We handle baggage at an airport, and we run, charge and repair our own tractors.
Drivers are scarce, so we want a baggage tractor that drives itself on mapped routes and can still be driven by hand.

1. We need 100 a year. Works cost should stay under €130,000 without battery, with no more than €25,000 for tooling.
2. The builder is a plate and sheet fabricator with a small machine shop. It has no press for formed panels and cannot cut gears.
3. It must pull 20 kN at the hitch to start a train on dry concrete, tow 20 t on the level all shift, and reach 25 km/h alone, the limit on our service roads.
4. Our carts have drawbar eyes for a 30 mm pin, at 328 and 418 mm above the ground (EN 12312-15). They are coupled by hand and must not come free on the move.
5. It must take our own lead-acid batteries: 80 V, 620 Ah, 40 cells, 1,015 x 680 x 805 mm, 1,580 kg, lifted from above by hoist.
6. Limits with all sensors: 3,600 mm long, 2,100 mm wide, 2,300 mm high, 4.5 t with battery.
7. The outermost tyre must turn within a radius of 3.5 m.
8. The closed cab seats two. Each gets in on his own side through an opening at least 550 mm wide, and an open door stays within the width limit.
9. It must detect people and objects ahead and on both sides. Anyone at a corner or in the driver's seat can stop it, and one failed contact must not defeat a stop.
10. It works outdoors all year, in rain.
11. A damaged corner panel or sensor cover is replaced within an hour with hand tools. The main fuse is reached without lifting a large panel.

The designer's answer:

**What the pull and the road speed demand**

The heaviest case is starting a train: 20 kN at the hitch. On rear tyres of 330 mm laden radius that is 6,600 N m at the axle. The all-day case is far lighter. A 20 t train and a 3.9 t tractor, with an assumed rolling resistance of 1.5%, need 23.9 x 9.81 x 0.015 = 3.5 kN.

Speed works against pull. A 27 kW, 80 V induction motor that runs to 4,500 rpm can have a reduction of about 22:1 and still reach 25 km/h. I take two spur stages, 78:18 and 66:13, which give 22.0.

- Top speed: 4,500 / 22 = 205 rpm, or 25.4 km/h.
- Rated: 110 N m x 22 x 0.95 = 2,300 N m, or 7.0 kN at the tyres. This covers the train twice.
- Peak: 330 N m x 22 x 0.95 = 6,900 N m, or 20.9 kN at the tyres. Some 0.6 kN rolls the tractor itself, so about 20.3 kN reaches the hitch.

A peak of 310 N m would leave only about 19 kN there. A shorter gear would close that gap and lose the 25 km/h. I keep the ratio and take the larger motor and inverter, though they cost more on every machine. Gearbox, half shafts and rear spring seats are chosen for the 6,900 N m at the axle. Gear losses and rolling resistance are assumed in that sum and its reserve is only 0.3 kN, so the pull must be measured.

**Where 1,580 kg of battery goes**

Over the rear axle the battery would load the driven wheels. The motor lies there, though, and its top is about 730 mm up. An 805 mm tray on top of it would end above 1,530 mm and block the rear window, which starts at 1,260 mm.

So the battery stands between the axles, 210 mm off the ground, in a 700 mm bay between two 15 mm bulkheads. The wheel arches need the rest, which sets the wheelbase at 1,500 mm. A longer one would widen the turn.

A ladder frame would pass under the tray and raise it. I use 10 mm side plates, 490 mm deep beside the bay. The battery bends them by 15.5 kN x 1.5 m / 4 = 5.8 kN m, which is 7 MPa over two plates of 400 cm³ each. Over the front wheels the arches leave only 20 mm of plate, so four spring rails carry the load there.

Charging gives off gas. Twelve slots of 84 x 16 mm in the lid, under hoods that keep the rain out, give 155 cm² of outlet, where 40 cells of this size need 124. Holes in the floor let in 163 cm². A welded partition keeps the gas from the contactor and fuses.

**Getting the force to the ground**

With the battery amidships the rear axle is too light. A flame-cut steel slab of 260 kg inside the tail plate adds 2.55 kN x 1,840 / 1,500 = 3.1 kN there. I estimate 20 kN on that axle at rest, still to be weighed. The pull adds 4.4 kN, so the tyres need a friction of 20.6 / 24.4 = 0.84. Good dry concrete may just give that; wet concrete won't.

The builder can't cut gears, so motor, gearbox and half shafts are bought. The gearbox is rated at 7,000 N m, just above the peak. Each half shaft carries 3,450 N m through a spline whose root is 33.4 mm. That is 470 MPa in shear. 42CrMo4 that is only quenched and tempered yields at about 430, so the shafts are induction-hardened, and the supplier must prove them.

Leaf springs locate the axles without links. At the rear they also hold the drive's reaction: 10.45 kN x 0.383 m = 4.00 kN m at each seat. The saddle has 150 mm of flat seat, as long as the spring's own. Four U-bolt legs at about 40 kN and a spring load of about 10 kN start to open it at 170 x 0.150 / 6 = 4.25 kN m; a seat of 134 mm would open at 3.80. That margin is thin: it needs 37.5 kN in every leg, and tightening by torque scatters by more than the 6% left. Stronger U-bolts or a longer seat must be worked out before release, and the nuts' torque becomes a service check.

**Steering for a computer and a hand**

An electric motor on the column is simple, but it must work through whatever the driver's wheel drives. I choose hydrostatic steering. A hand metering unit and a proportional valve feed the same cylinder in parallel.

The cylinder, 60 mm bore and 36 mm rod, has 1,810 mm². It gives 18.1 kN at 100 bar and 21.7 kN at the relief setting of 120 bar. Turning at a standstill takes an estimated 600 N m at each kingpin, or about 12 kN at full lock. If the tyres grip harder and need 1,000 N m, only the relief setting covers it, with under a tenth to spare, so that torque must be measured before the cylinder is settled. At 40 mm/s, lock to lock takes 4 s and 4.3 of the pump's 8 l/min.

The stroke of 80 mm each way turns the inner wheel 39 degrees and the outer one 33. They don't agree on one centre. The outer tyre therefore runs between 2.95 m, if the outer wheel governs, and 3.37 m, if the inner one does.

**Two drawbar heights, one pin**

Three 20 mm jaws leave two gaps, centred at 328 and 418 mm, for one captive 30 mm pin. With 20 kN midway between jaws 90 mm apart, the pin bends at 170 MPa, which asks for quenched and tempered 42CrMo4. A sprung index plunger locks it down, or parks it clear of both gaps. Gravity alone would not hold it on rough ground.

**A cab from flat sheet and bent tube**

At 100 a year, pressed panels would use up the tooling budget. The roof and windscreen therefore curve one way only, and the nose is folded in three facets. Hoops of 50 mm tube carry 2 and 3 mm skins.

A hinged door 1,125 mm long would swing far outside the width limit. The doors slide back 650 mm along the body and leave about 625 mm clear, or 575 mm at the latch's striker plate.

The hubs can't be cut and folded from plate. Their stepped shape wastes most of a bar, so they are sand-cast from simple patterns and turned.

**Corners that see and get hit**

Safety scanners inside the nose would see only forward. They stand 830 mm from the centre line, where they look ahead and along the flank through an 84 mm slot. This sets the width. Three lidars, two side scanners and cameras complete the view. The highest lidar sits on a mast, and its visor's fin tops the vehicle at 2,077 mm.

Yellow wings, scanner guards and the nose's sensor housing are separate folded pieces on screws, because they will be hit.

**Stops that survive a welded contact**

Five buttons open two channels. One channel switches the plus of each load and the other its minus: main contactor, brake hold, inverter torque-off and the automatic steering's shut-off valve. Break contacts report back and bar a restart. The price is that only the hand wheel steers after a stop.

**Leads past the battery**

The harness runs under the tray through three 50 mm holes in each bulkhead. Leads and hoses cross to both axles in free loops. Those to the steered wheels end near the kingpins, where lock moves them least.

**Building and servicing**

The chassis is welded and painted, then takes hydraulics, axles, wheels, ballast, hitch and power plate. Nose sensors and controls follow. The cab comes down complete with its roof rack, then doors, rear body, the rear window's guard bars, battery, lid and deck. For a battery change the lid opens 105 degrees, the plug is drawn, two nuts free the clamp bar, and the tray lifts straight out.

On its way it passes the latches' keepers and the open lid's last rib by only about 4 mm, and a tray on chains swings further than that. Sloping plates beside each keeper, clear of the latch's cam, and on both faces of the rib lead it past, both on its way out and on its way back in. Higher up the rear window is 25 mm away, so four steel bars stand before the glass, 12 mm from the tray. A work lamp in the middle of the cab's rear wall would be only 8 mm away. It sits upright at the right-hand corner instead, 22 mm outside the tray's width.

**Check against the brief**

1. Cost and tooling: not costed; both need quotes before release. The bought drive, folded sheet and cast hubs serve them.
2. Builder's limits: met for the body's panels, which are cut, folded or rolled, and for the gears, which are bought. Only the tread plates are embossed, on a turret press; if the builder has none, they must be bought too.
3. Pull: not shown yet. About 20.3 kN against 20 rests on assumed losses and is to be measured; if it falls short, motor, inverter and gearbox must grow. The grip for that is to be tested, and ballast added if the tyres slip. Train: force met by calculation, 7.0 kN against 3.5. At 3.5 kN the battery's 49.6 kWh lasts 51 km before any losses, so I need your distance per shift; a whole shift on one charge is then to be tested. Speed: 25.4 km/h by calculation, but a rolling radius under 324 mm would miss 25, so the tyre's maker must confirm it.
4. Hitch: met at both heights, with the pin locked down by its plunger.
5. Battery: it fits as drawn, with 2 to 2.5 mm of play a side. Welding can use that up, so pads and guides must be set to a gauge. Hoisting is to be tested both ways with a swinging tray, which the sloping plates must lead past keepers and rib, and the bars must hold off the glass.
6. Size: met, about 3,220 x 1,860 x 2,080 mm. Mass: 3.9 t by estimate, to be weighed.
7. Turning: met, 3.37 m at worst.
8. Doors: met, about 575 mm at the narrowest place.
9. Detection and stops: to be tested. No sensor covers the hitch, so coupling is done from the inching buttons at the rear. To keep anyone between tractor and cart from being crushed, the safety controller must bar reverse in driverless running, and let the buttons act only while held, at a creep speed to be set by test. Neither function is in the model yet. The bar rules out routes with dead ends; whether you have any is still to be asked.
10. Weather: to be tested.
11. Repair: the hour is to be tested. The fuse has its own hatch with four screws: met.

The weak spots are grip at full pull, the half shafts' splines, the rear spring seats and the steering force on rough concrete.

Besides the quotes and the clamping of the rear spring seats, four tests hold up the release: pull and grip for your 20 kN, and for people's safety hoisting the battery, detection and stops, and the bar on reversing with the inching buttons.

design.py (build123d, millimetres) builds the pieces and their assembly, and ends with product, the parts list, where each made piece names the folder of its shop programs. Its other words: bodies: what moves as one, the first standing still; joins: how the copies of a body hold; joints: a tree, each at 0 in the pose drawn; stops: copies that meet at the end of a range; loops: pins that close a linkage; couples: gears, screws, belts and cables; rolls: how it runs on the floor; springs: their two ends; cables: drawn only; order: each copy with the way it comes from, and how far; show: about six seconds of the product at work; along: threaded on before the wire is fixed; carries: the load of its use; yearly: how many are made in a year; spec: the ratings, loads, sizes and flows of such a product; drives: what moves each axis; unit: two parts of one bought reducer or screw; tolerances: datums, sizes and fits that matter, by piece. Part 1 of 7:

FILE: design.py
"""Driverless electric baggage tractor. x points to its left, y to its rear, z up; the origin is on the floor under the front axle."""

from collections import namedtuple
from functools import cache
from math import acos, atan2, cos, degrees, hypot, radians, sin, sqrt, tan

from build123d import *


SIDES = (1, -1)  # left, right
CLEAR = {3: 3.4, 4: 4.5, 5: 5.5, 6: 6.6, 8: 9, 10: 11, 12: 13.5, 14: 15.5, 16: 17.5}  # clearance holes; a hole at the nominal size is tapped
PITCH = {3: 0.5, 4: 0.7, 5: 0.8, 6: 1, 8: 1.25, 10: 1.5, 12: 1.75, 14: 2, 16: 2, 20: 2.5}
EDGE_BREAK = (0.3, 0.5)  # cut edges of metal sheet and plate are dressed so far by hand before folding, welding and coating; drawn square
RIVET_HOLE = {5: 7, 6: 9}
RIVET_NUTS = {"Small rivet nut": (5, 5, 12), "Rivet nut": (6, 7, 16)}  # thread, its start, length
WELD_NUTS = {"Small weld nut": (6, 11, 5), "Weld nut": (8, 14, 6.5)}  # thread, across flats, height
CAB_PAD, SEAT_PAD = (10, 30, 12), (8, 22, 10)  # tapped pads under the floor: thread, width, thickness
GROMMETS = {"Small grommet": (16, 7), "Lead grommet": (20, 10), "Spine grommet": (25, 5), "Trunk grommet": (30, 6), "Nose grommet": (40, 10), "Harness grommet": (50, 15), "Footwell grommet": (60, 6)}  # hole, length

# Chassis
WHEELBASE, TRACK, HALF = 1500, 1160, 680
CLEARANCE, FOOTWELL, SILL, FENDER = 150, 420, 640, 780  # heights
PLATE, FLOOR_T, FENDER_T, BULKHEAD_T, TAIL_T = 10, 6, 5, 15, 30
INNER = HALF - PLATE
TOE, KNEE = -400, -290  # the floor climbs from the footwell to the seat deck between these
BAY_FRONT, BAY_REAR, BAY_HALF = 400, 1100, 518
SILL_END, FENDER_START, TAIL = 1150, 1400, 1920
FRONT_ARCH, REAR_ARCH = (285, 335), (320, 350)  # height of the centre, radius
MARKERS = [(420, 225, 36), (1030, 225, 44)]  # side marker lamps: y, z, hole
HARNESS_X, HARNESS_Z, HARNESS_HOLE = (-100, 0, 100), 195, 50  # under the battery
RAIL_WAYS = [(-790, 368), (-560, 358), (-130, 570)]  # for hoses and leads
CHANNEL_X, CHANNEL = 210, (100, 50, 5)
DRAINS = {60: [(420, 120), (420, 580)], 40: [(130, 40), (130, 660)]}  # beside the bearers and in the corners of the channel between them
BATTERY = (1015, 680, 805)
HOLD_Y, HOLD_X, HOLD_BAR, GUIDE_H, GUIDE_W, BAY_PAD, BAY_PAD_X, PAD_BEVEL = 660, 535, (50, 15), 170, 20, (80, 8, 140), 400, 60  # the battery's clamp bar, side guides and pads

# Nose: three facets, each with its own frame (x across, y up the facet, z outward)
NOSE_Y, CREASE_LOW, CREASE_HIGH, NOSE_R, NOSE_END = -980, 500, 795, 40, -750
UPPER_LEAN, UPPER_LEN, LOWER_LEAN, LOWER_LEN = 10, 340, 8, 283
UPPER = Pos(0, NOSE_Y, CREASE_HIGH) * Rot(90 - UPPER_LEAN, 0, 0)
MIDDLE = Pos(0, NOSE_Y, CREASE_LOW) * Rot(90, 0, 0)
LOWER = Pos(0, NOSE_Y, CREASE_LOW) * Rot(90 + LOWER_LEAN, 0, 0)
CREASE_SLOTS, CREASE_GAP = [(150, 250), (450, 550), (600, 640)], 10
HEADLAMP_AT, HEADLAMP, GRILLE, GRILLE_PITCH = (462, 120), (230, 150), (270, 190), 82
GRILLE_SCREWS = [(x, y) for x in (-124, 124) for y in (-84, 84)]
STOP_AT, STOP_SCREWS = (560, 275), [(-24, -24), (24, 24)]
BEAM_DIP = 0.6  # degrees below level
WING_ROOT, WING_FOLD, WING_TIP, WING_T, WING_SCREWS = 602, 845, 918, 4, [(616, v) for v in (50, 175, 300)]
RING_AT, RING_PAD_T, FOG_AT, FOG_HOLE = (550, -130), 20, (375, -200), 70
POD_PATH, POD_TOP, POD_BOTTOM, POD_T = [(325, 0), (275, 0), (215, 125)], -60, -260, 4  # sensor housing
POD_SCREWS = [(s * 305, v) for s in SIDES for v in (-90, -160, -230)]
BUFFER_X, BUFFER_V, BUFFER_SCREWS = 160, -165, (-50, 50)
POD_LIDAR, POD_EYES, POD_LEAD_V, HOOD_HALF, HOOD_SLOPE = 66, (-160, 150), -190, 85, 8
LIDAR_D, LIDAR_H, LIDAR_SCREWS = 103, 72, [(-35, 0), (35, 0)]

# Corner guards
GUARD_Y, GUARD_TOP, GUARD_SKIRT, GUARD_T = -630, 400, 240, 4
GUARD_PLAN = [(12, -190), (90, -190), (235, -80), (235, 80), (90, 190), (12, 190)]
GUARD_SCREWS, TRAY_SCREWS, SCANNER_LEAD_Z = [(-80, 355), (80, 355)], [(-80, 272), (80, 272)], 310
SKIRT_END, SKIRT_SCREWS = 245, [(y, z) for y in (-228, 228) for z in (285, 375)]
SCANNER_X, SCANNER_SCREWS = 150, [(0, -35), (0, 35)]
KICK_SCREWS = [(-700, 436), (-480, 436), (-350, 580)]

# Axles. Wheels are 6.50 R10 on 6 x 160 and 7.00 R12 on 6 x 205
Axle = namedtuple("Axle", "y radius width rim circle pilot barrel disc disc_circle disc_screws spring_x seat leaves leaf")
FRONT = Axle(0, 290, 177, 254, 160, 110, 130, 200, 114, 12, 240, 330, 4, 10)
REAR = Axle(WHEELBASE, 330, 192, 305, 205, 160, 160, 244, 140, 12, 400, 383, 5, 12)
TRAVEL, ROLL = 30, 2
SPRING_HALF, SPRING_W, CAMBER, SHACKLE, RAIL_GAP, LINK_T = 310, 60, 45, 80, 77, 6
SHIM_T, SHACKLE_BUSH_D = 1.5, 36  # shims take up the gap between the welded rails on both sides of each bush
EYE_SLEEVE_D, EYE_ROOM, EYE_FACED = 28, 1.5, 40  # the shackled eye and the leaf beside it are faced, so that they turn clear of the links
CLAMP_T, CLAMP_HOLES, BUMP_H = 15, [(x, y) for x in (-40, 40) for y in (-51, 51)], 55
DAMPER_X, DAMPER_Y, DAMPER_LEN = 330, -55, 280
HOOP_SCREWS, HOOP_T = [(-93, 255), (93, 255)], 8

# Wheel end, along the axle from the middle of the tyre, outward
PLATE_U, CALIPER_U, SHOULDER_U, HUB_IN, DISC_T = -53, -45, -33, -31, 16
INNER_BEARING_U, OUTER_BEARING_U, WHEEL_U, HUB_OUT, FLANGE_T, WHEEL_T = -19, 26, 41, 66, 15, 8
BEARING_ID, BEARING_OD, BEARING_W, SEAL_ID = 55, 90, 23, 65  # ISO 355 tapered roller bearing 32011
SPINDLE_CIRCLE, SPINDLE_PILOT, REAR_PLATE_CIRCLE, DRIVE_CIRCLE = 80, 56, 112, 125
THREAD_D, THREAD_PITCH, RELIEF_FROM, THREAD_FROM, SPINDLE_END = 50, 1.5, 45, 48, 63  # for lock nut KM10; the relief lies under the outer bearing
TAB_T, KEYWAY_W, KEYWAY_R, KEYWAY_FROM = 1.25, 6, 22, 48.5  # for tab washer MB10, which the crests of the thread centre
DRIVE_DOWEL_D, DRIVE_DOWELS, PLATE_SCREWS = 16, [(s * DRIVE_CIRCLE / 2, 0) for s in SIDES], 12
SPEED_SENSOR_R = 74
CALIPER_DOWEL_D, CALIPER_DOWEL_LEN = 10, 20
DOWEL_FLOAT = 0.5  # the second dowel of a pair has so much room each way in its slot

# Steering
KINGPIN_X, KINGPIN_D, BUSH_D, BEAM_W, BEAM_H = 475, 25, 32, 60, 80
KNUCKLE_IN, KNUCKLE_WEB, KNUCKLE_HALF, EAR_GAP, EAR_OUT, EAR_R = -25, 32, 50, 49, 78, 20
EYE_H, EYE_FROM, THRUST_H, KINGPIN_SHIM, KINGPIN_PLAY = 76, 450, 11, 0.5, 0.1  # both ends of the beam are faced to this height; the shim is chosen for the play
KNUCKLE_FACE = TRACK / 2 + PLATE_U - KINGPIN_X
ARM_SCREWS, SENSOR_SCREWS = [(x, y) for x in (-6, 28) for y in (-32, 32)], [(0, -30), (0, 30)]
ARM_LEN, ARM_ANGLE, ARM_T, LINK_LEN, CYLINDER_Y, CYLINDER_Z, STROKE = 140, 4, 20, 220, 155, 190, 80
CYLINDER_BORE, ROD_D, CYLINDER_HALF, BALL_REACH = 60, 36, 130, 30
BALL_R, BALL_STUD_D, BALL_STUD_OUT = 16, 20, 27  # on the lock stop one track rod takes the cylinder's whole force
PISTON_W, OIL_PORT_X, OIL_PORT_OUT = 30, 106, 46  # the ports lie in the end blocks, beyond the piston's travel
LOCK_SCREW_Y, LOCK_SCREW_X, GREASE_Z = 40, 14, (EAR_GAP + EAR_OUT) / 2  # the stop screw's axis and its head's face
ARM_END = (-ARM_LEN * sin(radians(ARM_ANGLE)), ARM_LEN * cos(radians(ARM_ANGLE)))
ROD_EYE = KINGPIN_X + ARM_END[0] - sqrt(LINK_LEN**2 - (CYLINDER_Y - ARM_END[1]) ** 2)
ARM_Z = FRONT.radius - EAR_OUT - ARM_T
DOWEL_LEN, ARM_DOWEL_D, ARM_DOWELS, BEAM_DOWEL_D, BEAM_DOWELS, BALL_DROP = 30, 12, [(11, -36), (11, 36)], 16, [(-70, 0), (70, 0)], 16
CYLINDER_PLATE_T, BEAM_SCREWS, CYLINDER_SCREWS = 20, [(x, 0) for x in (-105, -35, 35, 105)], [(x, y) for x in (-112, 112) for y in (-28, 28)]

# Drive axle
GEARS = (18, 78, 2.5), (13, 66, 4)  # pinion, wheel, module: 22 to 1
COUNTER_Z = sum(GEARS[1][:2]) * GEARS[1][2] / 2
MOTOR_Z = COUNTER_Z + sum(GEARS[0][:2]) * GEARS[0][2] / 2
CASE_HALF, MOTOR_FACE, MOTOR_LEN, MOTOR_SCREWS = 121, -6, 290, [(a, b) for a in (-105, 105) for b in (-105, 105)]
TUBE_D, TUBE_WALL, TUBE_END, AXLE_FLANGE_T, AXLE_CIRCLE = 90, 10, 490, 15, 150
TUBE_SEAT, TUBE_SEAT_LEN, WELD_ROOT, WELD_BEVEL = 71, 22, 37.5, 4.5  # both ends are bored for their spigots; tube and spindle meet in a V of 60 degrees
SADDLE_LEN, SADDLE_H, SADDLE_R, CRADLE_D, SADDLE_HOLE = 156, 40, 3, TUBE_D + 1, 16.5  # flat bar as wide as the spring, between the U-bolts
AXLE_DOWELS, SPRING_PIN_WALL, SPRING_PIN_SLIT = [(0, s * AXLE_CIRCLE / 2) for s in SIDES], 3, 2

# Hitch to EN 12312-15: levels at 328 and 418, pin 30
HITCH_Y, HITCH_T, JAW_T, JAWS, PIN_D, PIN_LIFT, STEM_D, GUIDE_T, GUIDE_HALF = 2020, 20, 20, (273, 363, 453), 30, 205, 24, 30, 35
COLLAR_Z = JAWS[-1] + JAW_T + 12
GUIDE_Z = COLLAR_Z + PIN_LIFT
PLUNGER_Z, PLUNGER_D, PLUNGER_THROW, GROOVE_R = GUIDE_Z + GUIDE_T / 2, 8, 8, 8
HITCH_BOLTS, GUIDE_SCREWS = [(x, z) for x in (-80, 80) for z in (328, 418, 560)], [(x, PLUNGER_Z) for x in (-55, 55)]
BALLAST_T, BALLAST_BOLTS = 100, [(x, z) for x in (-180, 180) for z in (280, 600)]  # the 260 kg that the full drawbar pull needs on the driven axle

# Cab
CAB_HALF, CAB_REAR, CAB_FRONT, ROOF, POST, POST_WALL, SKIN_T, SIDE_T = 635, 380, -865, 1858, 50, 3, 2, 3
BOW_Z, BOW_R, BOW_ANGLE, BROW_R = 1020, 1200, 34, 175
POST_X = CAB_HALF - POST / 2
SCREEN_HALF, SCREEN_LOW, SCREEN_HIGH, COWL_Z, BEAD_T, GLASS_T = 605, 1135, 1765, 1135, 3, 5
BROW_SCREW_X, BROW_SCREW_V, ROOF_SCREW_X = (535, 568), 18, (120, 400)
FOOT_SCREWS, CAB_SCREWS = [(-50, -5), (-50, 45)], [(x, CAB_REAR - 30) for x in (-520, -100, 100, 520)]
REAR_WINDOW = (500, 1260, 1730)
PANE_GUARD_X, PANE_GUARD, PANE_GUARD_SCREWS = (-390, -130, 130, 390), (1205, 1803, 16), (1224, 1769)  # bars between the rear window and the battery's way: lower end, upper end and depth
MIRROR_SCREWS, CAMERA_ANGLE, CAMERA_SCREWS = [(-813, 1280), (-803, 1320)], 21, (-40, 40)
WIPER_X, DASH_SCREWS = (-200, 445), (-450, 0, 450)
SEAT_X, SEAT_SCREWS = 320, [(x, y) for x in (-170, 170) for y in (-255, 255)]
COLUMN_AT, COLUMN_LEAN, COLUMN_LEN, COLUMN_SCREWS = (350, -790), 25, 690, [(x, y) for x in (-50, 50) for y in (-68, 68)]
PEDALS, PEDAL_SCREWS = [(110, -740), (220, -740), (470, -740)], [(0, -112), (0, 112)]
CAB_HARNESS_AT, NOSE_HARNESS_AT, HEATER_LEAD_AT, KEY_LEAD_AT = (20, 130), (-10, -650), (-380, -790), (-115, -938)
OIL_FILLER_AT, BRAKE_FILLER_AT, FILLER_D, FILLER_UP = (62, 290), (0, -470), 36, 28  # the necks of both tanks stand up through the floor

# Sliding doors
DOOR_X, DOOR_TUBE, DOOR_FRONT, DOOR_REAR, DOOR_LOW, DOOR_TOP, DOOR_TRAVEL = 646, 20, -760, 365, 650, 1780, 650
DOOR_BOW = (1300, 520, 36, 130)  # where the front edge starts to bow, its radius and angle, the top corner's radius
WINDOW = [(-510, 1230, 30), (285, 1230, 50), (285, 1735, 50), (-520, 1735, 90), (-650, 1555, 200), (-705, 1390, 30)]
DIVIDER_Y, BELT_Z, HANDLE_AT, HANDLE_SCREWS = -170, 1200, (-650, 1090), (-45, 45)
TOP_TRACK, LOW_TRACK = (-35, 1799), (747, 660)  # y and z of their middles
TOP_TROLLEY_Y, LOW_TROLLEY_Y, TRACK_SCREWS = -360, 422, (-320, 0, 320)
TOP_TROLLEY_SCREWS, LOW_TROLLEY_SCREWS = (-18, 18), (-130, -95)
DOOR_GUIDE_Y, DOOR_GUIDE_SCREWS = -75, [(-24, -14), (-24, 14)]
LATCH_U, LATCH_THROW, STRIKER_SCREWS = -62, 12, [(-66, -15), (-66, 15)]
LATCH_AT = (HANDLE_AT[0] + LATCH_U, HANDLE_AT[1])
HOOK_Z, HOOK_T, HOOK_REACH, HOOK_PLAY = (720, 1130), 6, 22, 1

# Roof rack
RACK_Y, RACK_X, RACK_W, RACK_H, RACK_END, SPINE_W, SPINE_END = -470, 570, 50, 40, 330, 100, 385
RACK_Z = ROOF + SKIN_T
RACK_SCREWS, GNSS_Y, GREEN_Y, SPINE_STUDS, SPINE_LEAD_Y = (-380, 150), -10, 270, (-50, 105, 300), -375
MAST, MAST_T, MAST_Y, MAST_H, VISOR_Z, VISOR_T = (104, 106), 3, -585, 101, 186, 4
MAST_SCREWS, BLUE_AT = [(x, y) for x in (-72, 72) for y in (-36, 36)], (-145, -560)
BRACKET_SCREWS, BLUE_LEAD_X, BOOM_X, BOOM_W, BOOM_T, BOOM_SCREWS = (-175, -100, 60), -140, 175, 130, 3, (-48, -24, 24, 48)
HOOD_AT, HOOD_TILT, BOOM_HOOD_SCREWS = (-790, 1845), 15, [(-5, -45), (35, -45)]
APRON_FROM, APRON_Y, APRON_T, APRON_LUG = (250, 200), -540, 3, (520, 585)  # left and right
RACK_SLOT_Y, RACK_SLOT = -235, (6, 210)

# Rear body
BODY_HALF, BODY_T, BODY_FRONT, BODY_HIGH, BODY_LOW, BODY_TAIL = 585, 3, 386, 1170, 1130, (1863, 1915)
DECK, TROUGH, TROUGH_HALF, LID_FRONT, SEAM, DECK_END = 1090, 1065, (240, 275), 393, 1135, 1858
BODY_SCREWS = [(480, SILL), (1020, SILL), (1470, FENDER), (1830, FENDER)]
BODY_SCREW_X, DECK_SCREW_X, DECK_SCREWS = 547, 567, (1215, 1510, 1810)
RIB_T, RIB_DEPTH, RIB_END = 5, 40, 12  # under the lid and the deck
RIBS = 520, 760, 1005, 1350, 1570, 1790
VENTS, VENT, VENT_HOOD = (456, 585, 695, 825, 935, 1070), (84, 16), (224, 284)  # in both flanks of the lid's trough, between its ribs: 155 cm2, where 40 cells of 620 Ah need 124
LEDGE_RELIEF = 0.5  # between the partition and each ledge's upright leg
PARTITION = [(BAY_REAR + 8, SILL + 1), (BAY_REAR + 8, FENDER + 20), (SEAM + 2, FENDER + 70), (SEAM + 2, DECK)]
HATCH_AT, HATCH, HATCH_LAP, HATCH_SCREWS = (1325, 935), (280, 190), 25, [(y, z) for y in (-152, 152) for z in (-107, 107)]  # in the right side
LID_OPEN, LID_LATCH_AT, CAM_DROP, KEEPER_T, SEAL_T, SEAL_H, TAIL_SEAL_T, SCUPPERS = 105, (450, 428), 42, 6, 6, 15, 18, (-130, 130)
KEEPER_GUIDE_X, KEEPER_GUIDE_REACH, RIB_GUIDE_X, RIB_GUIDE_LEN = (404, 496), 17.5, 200, 100  # they lead the battery past the keepers and the open lid's last rib
GAS_X, GAS_ARM, GAS_DROP, GAS_LOW, LUG_T = 530, 170, 40, 690, 10  # the lid's gas springs
RIM_SLOTS, RIM_Z = [985 + 190 * k for k in range(5)], 1107
HINGE_X, HINGE_RISE, HINGE_SCREWS = 490, 9, [(x, 28) for x in (-25, 25)]
HINGE_PAD_FROM, HINGE_PAD_W, HINGE_PAD_T = HINGE_X - 40, 40, 10  # the hinges stand on the body, so that the deck lifts off alone
TREAD_X, TREAD, TREAD_PITCH, TREAD_NOTCH = 420, (270, 670), 45, (84, 38)
GRAB_X, GRAB_Y, GRAB_LEN, GRAB_H, GRAB_D, GRAB_R = 205, 1500, 440, 60, 16, 24
PANEL_AT, PANEL_SCREWS, SIDE_SCANNER_AT = (1790, 950), [(-60, 0), (60, 0)], (1570, 920)
TAIL_LAMP_AT, TAIL_LAMP_SCREWS = (440, 190), [(-70, 0), (70, 0)]

# Power plate over the rear axle, and the boxed units of the whole vehicle
SHELF_T, SHELF_HALF, SHELF_Y = 8, 520, (1130, 1875)
SHELF_Z = FENDER + SHELF_T
SHELF_SCREW_X, SHELF_SCREWS, SHELF_WAYS = 500, (1490, 1858), [(-150, 1215, 170, 130), (70, 1215, 230, 130)]
COVER_AT, COVER, COVER_SCREWS = (275, 1685), (420, 320, 130), [(x, y) for x in (-225, 225) for y in (-110, 110)]
BOARD_AT, BOARD, BOARD_HOLES, BOARD_RISE = (398, 1635), (130, 90, 1.6), [(x, y) for x in (-60, 60) for y in (-40, 40)], 10
ENCLOSURE, ENCLOSURE_FLOOR, ENCLOSURE_FEET, ENCLOSURE_SCREWS = (160, 120, 68), 8, [(x, y) for x in (-65, 65) for y in (-69, 69)], [(x, y) for x in (-73, 73) for y in (-53, 53)]
GLANDS, SIDE_GLANDS, GLAND_Z = [24 * k for k in range(-2, 3)], (14, -10), 56
SOCKET_AT, SOCKET_SCREWS, POLE_X, FAN_LEAD_AT = (-412, 840), [(-64, 0), (64, 0)], 28, (18, 1700)
PLUG_LEN, PLUG_NOSE, PLUG_PULL, PLUG_WAY = 85, 35, 50, (-150, 1024)  # drawn so far, of 104 of room, the plug is lifted away; x and z where its leads pass the partition
Unit = namedtuple("Unit", "size screw at")
UNITS = {
    "Branch box": Unit((120, 80, 60), 6, Pos(-400, 1195, SHELF_Z)),
    "Main fuse": Unit((120, 70, 45), 6, Pos(-400, 1310, SHELF_Z)),
    "Main contactor": Unit((110, 80, 110), 6, Pos(-400, 1450, SHELF_Z)),
    "Traction inverter": Unit((280, 240, 120), 6, Pos(-160, 1735, SHELF_Z)),
    "Heat sink": Unit((280, 180, 100), 6, Pos(-160, 1735, FENDER) * Rot(180, 0, 0)),
    "Pump inverter": Unit((130, 200, 90), 6, Pos(-425, 1720, SHELF_Z)),
    "Converter": Unit((200, 120, 70), 6, Pos(350, 1210, SHELF_Z)),
    "Backup battery": Unit((200, 110, 130), 6, Pos(350, 1350, SHELF_Z)),
    "Navigation computer": Unit((190, 150, 70), 6, Pos(195, 1755, SHELF_Z)),
    "Safety controller": Unit((110, 90, 70), 6, Pos(398, 1780, SHELF_Z)),
    "Ethernet switch": Unit((110, 50, 40), 6, Pos(160, 1610, SHELF_Z)),
    "Valve block": Unit((140, 90, 65), 6, Pos(0, BAY_FRONT - BULKHEAD_T, 355) * Rot(90, 0, 0)),
    "Brake unit": Unit((200, 160, 110), 6, Pos(0, -500, FOOTWELL - FLOOR_T) * Rot(180, 0, 0)),
    "Heater": Unit((260, 180, 220), 6, Pos(-380, -760, FOOTWELL)),
    "Radio unit": Unit((120, 100, 36), 6, Pos(0, 202, ROOF) * Rot(180, 0, 90)),
}
UNIT_FOOT, WASHER_T = 4, {"ISO7089 M6": 1.6, "ISO7089 M12": 2.5, "DIN137 M6": 0.5}
BOXES = {"rear": Pos(70, 1370, SHELF_Z), "front": Pos(0, -790, FOOTWELL - FLOOR_T) * Rot(180, 0, 0), "cab": Pos(-130, -725, FOOTWELL) * Rot(0, 0, 90), "roof": Pos(0, -210, ROOF) * Rot(180, 0, 90)}
BOX, BOX_SCREWS, PORTS, PORT_OUT = (230, 70, 36), [(-125, 0), (125, 0)], [22 * k - 99 for k in range(10)], 45  # junction boxes with a row of M12 sockets on each side
TRUNK_PORTS, TRUNK_OUT, TRUNK_Z, TRUNK_D = (-33, 0, 33), 35, 51, 14  # and three angled M23 sockets on top
PUMP_Z, PUMP_SCREWS = 530, [(x, z) for x in (-125, 125) for z in (-82, 82)]

ADD, CUT, KEEP = Mode.ADD, Mode.SUBTRACT, Mode.INTERSECT
HERE, FLIP, ABOUT = Location(), Rot(180, 0, 0), Rot(0, 0, 180)
UP, DOWN, FORE, AFT, LEFT, RIGHT = (0, 0, 1), (0, 0, -1), (0, -1, 0), (0, 1, 0), (1, 0, 0), (-1, 0, 0)
SKETCH = {"x": Plane.YZ, "y": Plane.XZ, "z": Plane.XY}


# ---------------------------------------------------------------- Sketches and features


def outline(points):
    """A sketch through corners (u, v), or (u, v, radius) where one is rounded."""
    spots = [Vector(*p[:2]) for p in points]
    ends, edges = [], []
    for k, p in enumerate(points):
        here = spots[k]
        back, on = (spots[k - 1] - here).normalized(), (spots[(k + 1) % len(spots)] - here).normalized()
        r, half = p[2] if len(p) > 2 else 0, radians(back.get_angle(on)) / 2
        ends.append((here + back * r / tan(half), here + on * r / tan(half)))
        if r:
            edges.append(Edge.make_three_point_arc(ends[-1][0], here + (back + on).normalized() * (r / sin(half) - r), ends[-1][1]))
    edges += [Edge.make_line(a[1], b[0]) for a, b in zip(ends, ends[1:] + ends[:1]) if (a[1] - b[0]).length > 1e-5]
    return Face(Wire(edges))


def oblong(u0, u1, v0, v1, r=0):
    return [(u0, v0, r), (u1, v0, r), (u1, v1, r), (u0, v1, r)]


def about(u, v, wide, high, r=0):
    return oblong(u - wide / 2, u + wide / 2, v - high / 2, v + high / 2, r)


def both(points):
    """Half an outline and its mirror image across u = 0."""
    return [*points, *((-p[0], *p[1:]) for p in reversed(points))]


def circle(d, count, start=0):
    return [(d / 2 * cos(radians(start + 360 * k / count)), d / 2 * sin(radians(start + 360 * k / count))) for k in range(count)]


def turn_at(a, b, c):
    """Degrees by which a path turns to the left at b."""
    return (degrees(atan2(c[1] - b[1], c[0] - b[0]) - atan2(b[1] - a[1], b[0] - a[0])) + 180) % 360 - 180


def beside(path, by):
    """The open path moved to its left."""
    heads = [atan2(b[1] - a[1], b[0] - a[0]) for a, b in zip(path, path[1:])]
    turns = [0, *(radians(turn_at(*three)) for three in zip(path, path[1:], path[2:])), 0]
    moved = []
    for p, head, turn in zip(path, heads[:1] + heads, turns):
        reach, r = by / cos(turn / 2), p[2] - (by if turn > 0 else -by) if turn else 0
        moved.append((p[0] - reach * sin(head + turn / 2), p[1] + reach * cos(head + turn / 2), r))
    return moved


def band(path, near, far):
    return beside(path, near) + beside(path, far)[::-1]


def folded(path, t, r):
    """Section of folded sheet: the metal lies left of the path (right, if t is negative), with inside radius r."""
    bends = [(*b, r + abs(t) * (turn_at(a, b, c) * t > 0)) for a, b, c in zip(path, path[1:], path[2:])]
    return band([path[0], *bends, path[-1]], 0, t)


def prism(axis, points, start, end, mode=ADD, on=HERE):
    """Extrudes an outline along an axis; its u, v are y, z for "x", x, z for "y" and x, y for "z"."""
    way = Vector(*(axis == a for a in "xyz"))
    sketch = on * Pos(way * min(start, end)) * SKETCH[axis].location * outline(points)
    extrude(sketch, amount=abs(end - start), dir=(on * Pos(way)).position - on.position, mode=mode)


def block(x0, x1, y0, y1, z0, z1, r=0, mode=ADD, on=HERE):
    prism("z", oblong(x0, x1, y0, y1, r), z0, z1, mode, on)


def rounds(axis, d, points, start, end, mode=ADD, on=HERE):
    """A cylinder along the axis at each point."""
    way = Vector(*(axis == a for a in "xyz"))
    with Locations(*(on * Pos(way * (start + end) / 2) * SKETCH[axis].location * Pos(*p) for p in points)):
        Cylinder(d / 2, abs(end - start), mode=mode)


def boss(axis, d, start, end, at=(0, 0), on=HERE):
    rounds(axis, d, [at], start, end, ADD, on)


def holes(axis, d, points, start, end, on=HERE):
    rounds(axis, d, points, start, end, CUT, on)


def tapped(axis, d, points, start, end, on=HERE):
    """Blind tapped holes, drilled three pitches deeper than the thread."""
    holes(axis, d, points, start, end, on)
    holes(axis, d - PITCH[d], points, start, end + 3 * PITCH[d] * (1 if end > start else -1), on)


def hole_and_slot(d, points, start, end):
    """For two dowels that lie along x: the first one locates, and the slot lets their distance vary."""
    holes("z", d, points[:1], start, end)
    prism("z", about(*points[1], d + 2 * DOWEL_FLOAT, d, d / 2), start, end, CUT)


def turned(profile, mode=ADD, on=HERE):
    """Revolves (radius, z) about z."""
    revolve(on * Plane.XZ.location * outline(profile), Axis.Z.located(on), mode=mode)


def tube(axis, wide, high, wall, start, end, r=0):
    prism(axis, about(0, 0, wide, high, r), start, end)
    prism(axis, about(0, 0, wide - 2 * wall, high - 2 * wall, max(r - wall, 0)), start, end, CUT)


def angle(leg, wall):
    return [(0, 0), (leg, 0), (leg, wall), (wall, wall), (wall, leg), (0, leg)]


def splined(d):
    """A serrated shaft end of twelve teeth"""
    return [p for pair in zip(circle(d, 12), circle(0.88 * d, 12, 15)) for p in pair]


def aim(point, way):
    """The place of a screw whose head looks that way."""
    return Plane(point, z_dir=way).location


def spread(frames, points, z=0, turn=HERE):
    return [frame * Pos(*p, z) * turn for frame in frames for p in points]


def sides(x, y=0, z=0):
    return [Pos(s * x, y, z) for s in SIDES]


def faced(x, y=0, z=0):
    """Left and right, the right one turned round."""
    return [Pos(x, y, z), Pos(-x, y, z) * ABOUT]


def outward(x, y, z):
    """Left and right frames with x along the vehicle, y up and z outward."""
    return [Plane((s * x, y, z), x_dir=(0, s, 0), z_dir=(s, 0, 0)).location for s in SIDES]


def mirrored(points):
    return [(s * x, y) for s in SIDES for x, y in points]


def shifted(points, u, v):
    return [(u + p[0], v + p[1], *p[2:]) for p in points]


def feet(name):
    """Screw holes in the two flanges of a boxed unit."""
    long, wide, _ = UNITS[name].size
    return [(s * (long / 2 + 10), y) for s in SIDES for y in ((15 - wide / 2, wide / 2 - 15) if wide > 140 else (0,))]


def feet_tapped(name, depth):
    holes("z", UNITS[name].screw, feet(name), -depth, 0, UNITS[name].at)


AT = {}  # the places of each piece's copies
STANDARD = {}  # the standard part behind each screw's and nut's name
HOSTS = {}  # the copy that each weld nut, rivet nut, pad, socket and grommet sits in


def fasten(name, standard, places):
    """Screws in tapped holes, weld nuts and rivet nuts are set with threadlocker."""
    STANDARD[name], AT[name] = standard, list(places)


def inset(name, hosts, places):
    """Nuts, pads, sockets and grommets, shared evenly among the copies that they sit in."""
    hosts = hosts.split(", ")
    AT.setdefault(name, []).extend(places)
    HOSTS.setdefault(name, []).extend(hosts[k * len(hosts) // len(places)] for k in range(len(places)))


@cache
def make_weld_nut(d, flats, high):
    with BuildPart() as part:  # DIN 929
        prism("z", circle(flats / cos(radians(30)), 6), 0, high)
        holes("z", d, [(0, 0)], 0, high)
    return part.part


@cache
def make_rivet_nut(d, clear, long):
    with BuildPart() as part:  # its flush head and the bulge behind the wall are left out
        boss("z", RIVET_HOLE[d] + 0.08, -long, 0)
        holes("z", d, [(0, 0)], -long, 0)
        holes("z", d + 0.4, [(0, 0)], -clear, 0)
    return part.part


@cache
def make_grommet(hole, long):
    with BuildPart() as part:  # without the membrane that closes round its cables
        turned([(hole / 2 - 3, -long), (hole / 2 + 0.4, -long), (hole / 2 + 0.4, 0), (hole / 2 + 3, 0), (hole / 2 + 3, 3, 1.5), (hole / 2 - 3, 3)])
    return part.part


@cache
def make_dowel(d, long=DOWEL_LEN):
    with BuildPart() as part:  # ISO 8734, m6
        turned([(0, -long), (d / 2 - 0.5, -long), (d / 2 + 0.01, 1.5 - long), (d / 2 + 0.01, -1.5), (d / 2 - 0.5, 0), (0, 0)])
    return part.part


@cache
def make_standard(standard):
    kind, size = standard.split()[:2]
    d, length = (float(v) for v in (size.lstrip("M") + "x0").split("x")[:2])
    flats = {6: 10, 8: 13, 10: 16, 12: 18, 16: 24, 20: 30}.get(d)
    with BuildPart() as part:
        if length:
            turned([(0, -length), (d / 2 - 0.5, -length), (d / 2, 0.5 - length), (d / 2, 0), (0, 0)])
        if kind == "ISO4762":
            head = {3: 5.5, 5: 8.5, 6: 10, 8: 13, 10: 16, 12: 18}[d]
            turned([(0, 0), (head / 2, 0), (head / 2, 0.9 * d), (0.45 * head, d), (0, d)])
            prism("z", circle(0.92 * d, 6), 0.45 * d, d, CUT)
        elif kind == "ISO7380":
            head = {5: 9.5, 6: 10.5, 8: 14}[d]
            turned([(0, 0), (head / 2, 0), (head / 2, 0.22 * d, 0.1 * d), (0.4 * d, 0.55 * d), (0, 0.55 * d)])
            prism("z", circle(0.7 * d, 6), 0.2 * d, d, CUT)
        elif kind == "ISO4017":
            prism("z", circle(flats / cos(radians(30)), 6), 0, {8: 5.3, 10: 6.4, 12: 7.5, 16: 10}[d])
        elif standard in WASHER_T:
            turned(oblong(d / 2 + 0.2, d, 0, WASHER_T[standard]))
        elif kind in ("ISO4032", "ISO7040", "ISO7040"):
            high = {6: 5.2, 10: 8.4, 12: 10.8, 16: 14.8, 20: 18}[d]
            prism("z", circle(flats / cos(radians(30)), 6), 0, high)
            if kind != "ISO4032":
                boss("z", 0.9 * flats, high, high + 0.3 * d)
            holes("z", d, [(0, 0)], 0, 2 * d)
    return part.part


def make_unit(name):
    """A bought unit in its case, with two screw flanges and a socket on top; its inside is its maker's"""
    (long, wide, high), screw, _ = UNITS[name]
    with BuildPart() as part:
        block(-long / 2 - 20, long / 2 + 20, -wide / 2, wide / 2, 0, UNIT_FOOT, 5)
        block(-long / 2, long / 2, -wide / 2, wide / 2, 0, high - 10, 8)
        block(10 - long / 2, long / 2 - 10, 8 - wide / 2, min(68 - wide / 2, wide / 2 - 8), 0, high, 4)
        holes("z", CLEAR[screw], feet(name), 0, UNIT_FOOT)
    return part.part


# ---------------------------------------------------------------- Chassis: one weldment (MAG), painted after welding

SILL_LINE = [(SILL_END, SILL), (FENDER_START, FENDER), (TAIL - TAIL_T, FENDER)]
FOOTWELL_FRONT = NOSE_Y + (CREASE_LOW - FOOTWELL + FLOOR_T) * tan(radians(LOWER_LEAN)) + PLATE / cos(radians(LOWER_LEAN))
FLOOR_LINE = [(FOOTWELL_FRONT, FOOTWELL), (TOE, FOOTWELL), (KNEE, SILL), (BAY_FRONT - BULKHEAD_T, SILL)]
CAB_FEET = [Pos(s * POST_X, CAB_FRONT + POST / 2, FOOTWELL + FLOOR_T / 2) * Rot(0, 90 - 90 * s, 0) for s in SIDES]
CAB_FOOT_SCREWS = mirrored(shifted(FOOT_SCREWS, POST_X, CAB_FRONT + POST / 2))
LOW_TRACK_SCREWS = [(597, LOW_TRACK[0] + y) for y in TRACK_SCREWS]
SILL_SCREWS = [(BODY_SCREW_X, y) for y, z in BODY_SCREWS if z == SILL]
FENDER_SCREWS = [(BODY_SCREW_X, y) for y, z in BODY_SCREWS if z == FENDER] + [(SHELF_SCREW_X, y) for y in SHELF_SCREWS]


def pack_top(axle):
    return axle.seat + axle.leaves * axle.leaf


def spring_pins(axle):
    """y and z of the fixed eye, the shackled eye and the shackle's pivot."""
    z = pack_top(axle) + CAMBER
    return (axle.y - SPRING_HALF, z), (axle.y + SPRING_HALF, z), (axle.y + SPRING_HALF, z + SHACKLE)


def bump_z(axle):
    return pack_top(axle) + CLAMP_T + TRAVEL + BUMP_H


def rails(axle):
    return [Pos(s * (axle.spring_x + k * (RAIL_GAP + PLATE) / 2), 0, 0) for s in SIDES for k in (1, -1)]


@cache
def make_side_plate():
    with BuildPart() as part:
        prism("x", [(NOSE_END, 246), (-380, 190), (-325, FRONT_ARCH[0]), (FRONT_ARCH[1] - 2, FRONT_ARCH[0]), (345, CLEARANCE, 10), (1140, CLEARANCE, 10),
                    (WHEELBASE - REAR_ARCH[1] + 2, REAR_ARCH[0]), (WHEELBASE + REAR_ARCH[1] - 2, REAR_ARCH[0]), (1856, 170, 10), (TAIL - TAIL_T, 170), *SILL_LINE[::-1],
                    (KNEE - 40, SILL, 20), (TOE - 40, FOOTWELL + 30, 20), (NOSE_END, FOOTWELL + 30)], -PLATE / 2, PLATE / 2)
        for axle, (z, r) in ((FRONT, FRONT_ARCH), (REAR, REAR_ARCH)):
            holes("x", 2 * r, [(axle.y, z)], -PLATE, PLATE)
        for y, z, d in MARKERS:
            holes("x", d, [(y, z)], -PLATE, PLATE)
        holes("x", CLEAR[10], shifted(GUARD_SCREWS, GUARD_Y, 0), -PLATE, PLATE)
        holes("x", CLEAR[8], shifted(TRAY_SCREWS, GUARD_Y, 0), -PLATE, PLATE)
        holes("x", 20, [(GUARD_Y, SCANNER_LEAD_Z)], -PLATE, PLATE)
        holes("x", 6, KICK_SCREWS, -PLATE, PLATE)
        holes("x", 8, shifted(SKIRT_SCREWS[2:], GUARD_Y, 0), -PLATE, PLATE)
    return part.part


@cache
def make_nose():
    flat, rise = INNER - NOSE_R, CREASE_HIGH - CREASE_LOW
    top, bottom = (UPPER * Pos(0, UPPER_LEN)).position, (LOWER * Pos(0, -LOWER_LEN)).position
    wrap = folded([(-HALF, -260), (-HALF, 0), (HALF, 0), (HALF, -260)], -PLATE, NOSE_R)
    with BuildPart() as part:
        prism("y", wrap, CREASE_GAP, rise - CREASE_GAP, on=MIDDLE)
        prism("y", oblong(-700, 700, -300, -60), CREASE_GAP - 0.5, 100, CUT, UPPER)  # the corner flanges close to a slit
        prism("y", oblong(-700, 700, -300, -60), -100, 0.5 - CREASE_GAP, CUT, LOWER)
        prism("y", wrap, CREASE_GAP, UPPER_LEN, on=UPPER)
        prism("y", wrap, -LOWER_LEN, -CREASE_GAP, on=LOWER)
        prism("x", folded([(bottom.Y, bottom.Z), (NOSE_Y, CREASE_LOW), (NOSE_Y, CREASE_HIGH), (top.Y, top.Z)], -PLATE, 16), -flat, flat)
        prism("x", [(NOSE_END, 100), (-600, 100), (-600, 1200), (NOSE_END - 75, 1200), (NOSE_END, CREASE_HIGH + 30)], -700, 700, CUT)
        for below, above, v in ((LOWER, MIDDLE, 0), (MIDDLE, UPPER, rise)):  # slots ease the two creases
            rim = [below * Pos(0, v - CREASE_GAP, 5), above * Pos(0, CREASE_GAP, 5), above * Pos(0, CREASE_GAP, -50), below * Pos(0, v - CREASE_GAP, -50)]
            for s in SIDES:
                for start, end in CREASE_SLOTS:
                    prism("x", [(p.position.Y, p.position.Z) for p in rim], s * start, s * end, CUT)
        for x, v in mirrored([HEADLAMP_AT]):
            prism("z", about(x, v, *HEADLAMP, 20), -PLATE, 0, CUT, UPPER)
            holes("z", CLEAR[6], shifted(GRILLE_SCREWS, x, v), -PLATE, 0, UPPER)
        for x, v in mirrored([STOP_AT]):
            holes("z", CLEAR[5], shifted(STOP_SCREWS, x, v), -PLATE, 0, UPPER)
            holes("z", 18, [(x, v)], -PLATE, 0, UPPER)
        holes("z", 6, mirrored(WING_SCREWS), -PLATE, 0, UPPER)
        holes("z", CLEAR[16], mirrored([RING_AT]), -PLATE, 0, LOWER)
        holes("z", FOG_HOLE, mirrored([FOG_AT]), -PLATE, 0, LOWER)
        holes("z", 8, POD_SCREWS, -PLATE, 0, LOWER)
        holes("z", 40, [(0, POD_LEAD_V)], -PLATE, 0, LOWER)
        holes("x", 8, shifted(SKIRT_SCREWS[:2], GUARD_Y, 0), -HALF, HALF)
    return part.part


@cache
def make_ring_pad():
    with BuildPart() as part:  # gives the load ring its thread
        prism("z", about(0, 0, 70, 70, 8), 0, RING_PAD_T)
        holes("z", 16, [(0, 0)], 0, RING_PAD_T)
    return part.part


@cache
def make_nose_shelf():
    with BuildPart() as part:
        block(-INNER, INNER, -100, 0, -FLOOR_T, 0, NOSE_R)
        block(-HALF, HALF, -110, -NOSE_R - 2, -FLOOR_T, 0, mode=CUT)
    return part.part


@cache
def make_cab_floor():
    low, high = (FOOTWELL - FLOOR_T, FOOTWELL), (SILL - FLOOR_T, SILL)
    with BuildPart() as part:
        prism("x", folded(FLOOR_LINE, -FLOOR_T, 8), -INNER, INNER)
        block(-INNER, INNER, FOOTWELL_FRONT, 600, 0, 700, NOSE_R + 1, KEEP)
        holes("z", CLEAR[10], CAB_FOOT_SCREWS, *low)
        holes("z", CLEAR[8], shifted(COLUMN_SCREWS, *COLUMN_AT), *low)
        holes("z", 6, [p for at in PEDALS for p in shifted(PEDAL_SCREWS, *at)], *low)
        holes("z", 60, [NOSE_HARNESS_AT, COLUMN_AT, HEATER_LEAD_AT, BRAKE_FILLER_AT], *low)
        holes("z", 16, [KEY_LEAD_AT], *low)
        for name in ("Heater", "Brake unit"):
            feet_tapped(name, FLOOR_T)
        for name in ("front", "cab"):
            holes("z", 6, BOX_SCREWS, -FLOOR_T, 0, BOXES[name])
        holes("z", CLEAR[10], CAB_SCREWS, *high)
        holes("z", CLEAR[8], mirrored(shifted(SEAT_SCREWS, SEAT_X, 0)), *high)
        holes("z", 6, mirrored(shifted(DOOR_GUIDE_SCREWS, DOOR_X, DOOR_GUIDE_Y)), *high)
        holes("z", 30, [CAB_HARNESS_AT], *high)
        holes("z", 60, [OIL_FILLER_AT], *high)
    return part.part


def pad(d, wide, thick):
    prism("z", about(0, 0, 70, wide, 5), 0, thick)
    holes("z", d, [(0, 0)], 0, thick)


@cache
def make_cab_pad():
    with BuildPart() as part:
        pad(*CAB_PAD)
    return part.part


@cache
def make_seat_pad():
    with BuildPart() as part:  # also under the steering column
        pad(*SEAT_PAD)
    return part.part


@cache
def make_front_rail():
    eye, _, pivot = spring_pins(FRONT)
    under, over_axle = beside([FLOOR_LINE[0], *((*p, 0) for p in FLOOR_LINE[1:3]), FLOOR_LINE[3]], -FLOOR_T), bump_z(FRONT) + PLATE
    with BuildPart() as part:
        prism("x", [(-900, under[0][1]), under[1][:2], (*under[2][:2], 20), under[3][:2], (under[3][0], pivot[1] - 35), (240, pivot[1] - 35, 30), (180, over_axle, 30),
                    (-200, over_axle, 30), (eye[0] + 35, eye[1] - 45, 30), (-480, 300, 60), (-900, 330, 10)], -PLATE / 2, PLATE / 2)
        holes("x", 16.5, [eye, pivot], -PLATE, PLATE)
        holes("x", 50, RAIL_WAYS, -PLATE, PLATE)
    return part.part


@cache
def make_rear_rail():
    eye, _, pivot = spring_pins(REAR)
    front, rear, over_axle = BAY_REAR + BULKHEAD_T, TAIL - TAIL_T, bump_z(REAR) + PLATE
    with BuildPart() as part:
        prism("x", [(front, 400), (eye[0] + 45, eye[1] - 45, 30), (1320, over_axle, 30), (1690, over_axle, 30), (1750, pivot[1] - 35, 30), (rear, pivot[1] - 35),
                    (rear, FENDER), (front, FENDER)], -PLATE / 2, PLATE / 2)
        holes("x", 16.5, [eye, pivot], -PLATE, PLATE)
        holes("x", 10, shifted(HOOP_SCREWS, REAR.y, REAR.radius), -PLATE, PLATE)
    return part.part


def bulkhead():
    block(-INNER, INNER, -BULKHEAD_T, 0, CLEARANCE, SILL)
    holes("y", HARNESS_HOLE, [(x, HARNESS_Z) for x in HARNESS_X], -BULKHEAD_T, 0)


@cache
def make_front_bulkhead():
    with BuildPart() as part:
        bulkhead()
        holes("y", 8, shifted(PUMP_SCREWS, 0, PUMP_Z), -BULKHEAD_T, 0)
        holes("y", 6, shifted(feet("Valve block"), 0, UNITS["Valve block"].at.position.Z), -BULKHEAD_T, 0)
    return part.part


@cache
def make_rear_bulkhead():
    with BuildPart() as part:
        bulkhead()
    return part.part


@cache
def make_battery_floor():
    with BuildPart() as part:
        block(-INNER, INNER, 0, BAY_REAR - BAY_FRONT, 0, PLATE)
        for d, points in DRAINS.items():  # they also let in the battery's air
            holes("z", d, mirrored(points), 0, PLATE)
    return part.part


@cache
def make_battery_bearer():
    with BuildPart() as part:
        tube("y", *CHANNEL, 0, BAY_REAR - BAY_FRONT)
        holes("x", 20, [((BAY_REAR - BAY_FRONT) / 2, 0)], -CHANNEL[0], CHANNEL[0])  # for the side markers' lead
    return part.part


@cache
def make_battery_guide():
    inner = BATTERY[0] / 2 + 2.5
    with BuildPart() as part:  # leads the tray in and anchors its tie rod
        prism("y", [(inner, 0), (inner + 90, 0), (inner + 50, GUIDE_H), (inner + 10, GUIDE_H), (inner, GUIDE_H - 40)], -GUIDE_W / 2, GUIDE_W / 2)
        tapped("z", 12, [(HOLD_X, 0)], GUIDE_H, GUIDE_H - 26)
    return part.part


@cache
def make_battery_pad():
    wide, thick, high = BAY_PAD
    with BuildPart() as part:  # leaves the tray 2 of play fore and aft
        prism("x", [(0, -high), (thick, -high), (thick, -thick * tan(radians(PAD_BEVEL))), (0, 0)], -wide / 2, wide / 2)
    return part.part


@cache
def make_sill_plate():
    with BuildPart() as part:
        block(BAY_HALF, INNER, BAY_FRONT, BAY_REAR, -FENDER_T / 2, FENDER_T / 2)
        holes("z", CLEAR[8], SILL_SCREWS, -FENDER_T, FENDER_T)
        holes("z", CLEAR[6], LOW_TRACK_SCREWS, -FENDER_T, FENDER_T)
        holes("z", 16, [(HOLD_X, HOLD_Y)], -FENDER_T, FENDER_T)
    return part.part


@cache
def make_left_fender():
    with BuildPart() as part:
        prism("x", folded([(BAY_REAR + BULKHEAD_T, SILL), *SILL_LINE], -FENDER_T, 6), REAR.spring_x + RAIL_GAP / 2 + PLATE, INNER)
        holes("z", CLEAR[8], FENDER_SCREWS, FENDER - FENDER_T, FENDER)
    return part.part


@cache
def make_right_fender():
    with BuildPart() as part:
        add(mirror(make_left_fender(), Plane.YZ, mode=Mode.PRIVATE))
    return part.part


@cache
def make_tail_plate():
    with BuildPart() as part:
        prism("y", oblong(-HALF, HALF, 170, FENDER), -TAIL_T, 0)
        holes("y", 16, HITCH_BOLTS, -TAIL_T, 0)
        holes("y", CLEAR[16], BALLAST_BOLTS, -TAIL_T, 0)
    return part.part


@cache
def make_bump_plate():
    with BuildPart() as part:
        prism("z", about(0, 0, RAIL_GAP + 2 * PLATE, 90), 0, PLATE)
        holes("z", 10, [(0, 0)], 0, PLATE)
    return part.part


@cache
def make_damper_lug():
    rail, top = FRONT.spring_x + RAIL_GAP / 2 + PLATE - DAMPER_X, SILL - FLOOR_T - FRONT.radius - DAMPER_LEN
    with BuildPart() as part:
        prism("y", [(rail, -50), (30, -25, 20), (45, top), (rail, top)], -6, 6)
        holes("y", 12, [(0, 0)], -6, 6)
    return part.part


AT.update({
    "Side plate": sides(HALF - PLATE / 2),
    "Nose": [HERE],
    "Ring pad": spread([LOWER], mirrored([RING_AT]), -PLATE, FLIP),
    "Nose shelf": [UPPER * Pos(0, UPPER_LEN, -PLATE) * Rot(-90, 0, 0) * ABOUT],
    "Cab floor": [HERE],
    "Front rail": rails(FRONT),
    "Rear rail": rails(REAR),
    "Front bulkhead": [Pos(0, BAY_FRONT, 0)],
    "Rear bulkhead": [Pos(0, BAY_REAR + BULKHEAD_T, 0)],
    "Battery floor": [Pos(0, BAY_FRONT, CLEARANCE)],
    "Battery bearer": sides(CHANNEL_X, BAY_FRONT, CLEARANCE + PLATE + CHANNEL[1] / 2),
    "Battery guide": faced(0, HOLD_Y, CLEARANCE + PLATE),
    "Battery pad": sides(BAY_PAD_X, BAY_FRONT, SILL) + [at * ABOUT for at in sides(BAY_PAD_X, BAY_REAR, SILL)],
    "Sill plate": [Pos(0, 0, SILL - FENDER_T / 2) * Rot(0, a, 0) for a in (0, 180)],
    "Left fender": [HERE],
    "Right fender": [HERE],
    "Tail plate": [Pos(0, TAIL, 0)],
    "Bump plate": [at for axle in (FRONT, REAR) for at in sides(axle.spring_x, axle.y, bump_z(axle))],
    "Damper lug": faced(DAMPER_X, 6 - BEAM_W / 2, FRONT.radius + DAMPER_LEN),
})

under = lambda points, z: spread([HERE], points, z, FLIP)
inset("Cab pad", "Cab floor-1", under(CAB_FOOT_SCREWS, FOOTWELL - FLOOR_T) + under(CAB_SCREWS, SILL - FLOOR_T))
inset("Seat pad", "Cab floor-1", [at * Rot(0, 0, 90) for at in under(shifted(COLUMN_SCREWS, *COLUMN_AT), FOOTWELL - FLOOR_T)] + under(mirrored(shifted(SEAT_SCREWS, SEAT_X, 0)), SILL - FLOOR_T))
inset("Weld nut", "Sill plate-1, Sill plate-2", under(mirrored(SILL_SCREWS), SILL - FENDER_T))
inset("Weld nut", "Left fender-1, Right fender-1", under(mirrored(FENDER_SCREWS), FENDER - FENDER_T))
inset("Small weld nut", "Sill plate-1, Sill plate-2", under(mirrored(LOW_TRACK_SCREWS), SILL - FENDER_T))
inset("Trunk grommet", "Cab floor-1", [Pos(*CAB_HARNESS_AT, SILL)])
inset("Small grommet", "Cab floor-1", [Pos(*KEY_LEAD_AT, FOOTWELL)])
inset("Footwell grommet", "Cab floor-1", under([NOSE_HARNESS_AT, COLUMN_AT, HEATER_LEAD_AT], FOOTWELL - FLOOR_T) + [Pos(*BRAKE_FILLER_AT, FOOTWELL), Pos(*OIL_FILLER_AT, SILL)])
inset("Nose grommet", "Nose-1", [LOWER * Pos(0, POD_LEAD_V)])
inset("Harness grommet", "Front bulkhead-1, Rear bulkhead-1", [aim((x, y, HARNESS_Z), way) for y, way in ((BAY_FRONT - BULKHEAD_T, FORE), (BAY_REAR + BULKHEAD_T, AFT)) for x in HARNESS_X])
inset("Harness grommet", "Front rail-1, Front rail-2, Front rail-3, Front rail-4",
      [aim((s * (FRONT.spring_x + k * (RAIL_GAP / 2 + PLATE)), y, z), (s * k, 0, 0)) for s in SIDES for k in (1, -1) for y, z in RAIL_WAYS[::2]])
inset("Lead grommet", "Battery bearer-1, Battery bearer-2", [at * aim((k * CHANNEL[0] / 2, (BAY_REAR - BAY_FRONT) / 2, 0), (k, 0, 0)) for at in AT["Battery bearer"] for k in SIDES])
inset("Lead grommet", "Side plate-1, Side plate-2", outward(HALF, GUARD_Y, SCANNER_LEAD_Z))


# ---------------------------------------------------------------- Wheel ends and suspension


def wheel_ends(axle):
    """Left and right frames at the middle of the tyres, z outward."""
    return [Pos(s * TRACK / 2, axle.y, axle.radius) * Rot(0, 90 * s, 0) for s in SIDES]


FRONT_ENDS, REAR_ENDS = wheel_ends(FRONT), wheel_ends(REAR)
ENDS = FRONT_ENDS + REAR_ENDS
SEATS = [Pos(s * axle.spring_x, axle.y, axle.seat) for axle in (FRONT, REAR) for s in SIDES]


def tyre(axle):
    bead, half, r = axle.rim / 2, axle.width / 2, axle.radius
    waist = (bead + r) / 2 + 12
    wall = [(bead, 52), (bead, 64), (bead + 22, 64), (bead + 22, 72), (waist, half + 2, 160), (r, half - 12, 26)]
    tread = [p for u in (38, 0, -38) for p in ((r, u + 4), (r - 8, u + 3), (r - 8, u - 3), (r, u - 4))]
    lining = [(waist, half - 14, 100), (r - 24, half - 26, 18)]
    other = lambda points: [(p[0], -p[1], *p[2:]) for p in reversed(points)]
    turned(wall + tread + other(wall) + other(lining)[::-1] + lining[::-1])


def rim(axle):
    bead, face = axle.rim / 2, WHEEL_U + WHEEL_T
    turned([(bead - 4, -72, 6), (bead + 22, -72), (bead + 22, -64), (bead, -64), (bead, 64), (bead + 22, 64), (bead + 22, 72), (bead - 4, 72, 8),
            (bead - 4, face, 4), (axle.pilot / 2, face), (axle.pilot / 2, WHEEL_U), (bead - 4, WHEEL_U)])
    holes("z", CLEAR[14], circle(axle.circle, 6), WHEEL_U, face)


def hub_profiles(axle):
    """Outside and bore of a hub as (radius, z), from its inner end outward."""
    spigot, barrel, flange, nose, seat = axle.disc_circle / 2 - 7.03, axle.barrel / 2, (axle.circle + 35) / 2, axle.pilot / 2 - 0.1, BEARING_OD / 2 - 0.04  # the cups are pressed in
    outside = [(spigot - 1, HUB_IN), (spigot, HUB_IN + 1), (spigot, HUB_IN + DISC_T), (barrel, HUB_IN + DISC_T), (barrel, WHEEL_U - FLANGE_T), (flange, WHEEL_U - FLANGE_T),
               (flange, WHEEL_U), (nose, WHEEL_U), (nose, HUB_OUT - 1), (nose - 1, HUB_OUT)]
    land = INNER_BEARING_U + BEARING_W
    bore = [(seat + 1, HUB_IN), (seat, HUB_IN + 1), (seat, land), (seat - 5, land), (seat - 5, OUTER_BEARING_U), (seat, OUTER_BEARING_U), (seat, HUB_OUT - 1), (seat + 1, HUB_OUT)]
    return outside, bore


def hub(axle):
    outside, bore = hub_profiles(axle)
    turned(outside + bore[::-1])
    holes("z", 14, circle(axle.circle, 6), WHEEL_U - FLANGE_T, WHEEL_U)
    tapped("z", 8, circle(axle.disc_circle, axle.disc_screws, 30), HUB_IN + DISC_T, HUB_IN + DISC_T + 17)


def disc_profiles(axle):
    r, bore = axle.disc / 2, axle.disc_circle / 2 - 7
    return [(r - 0.5, 0), (r, 0.5), (r, DISC_T - 0.5), (r - 0.5, DISC_T)], [(bore + 0.5, 0), (bore, 0.5), (bore, DISC_T - 0.5), (bore + 0.5, DISC_T)]


def disc(axle):
    outside, bore = disc_profiles(axle)
    turned(outside + bore[::-1])
    holes("z", CLEAR[8], circle(axle.disc_circle, axle.disc_screws, 30), 0, DISC_T)


def caliper_screws(axle):
    return [(x, 20 - axle.disc / 2) for x in (-38, 38)]


def caliper_dowels(axle):
    """The one in the round hole takes the braking force, 20 kN with the wheel near lock; the one in the slot keeps the caliper from turning, and the screws clamp."""
    return [(x, 3 - axle.disc / 2) for x in (-37, 37)]
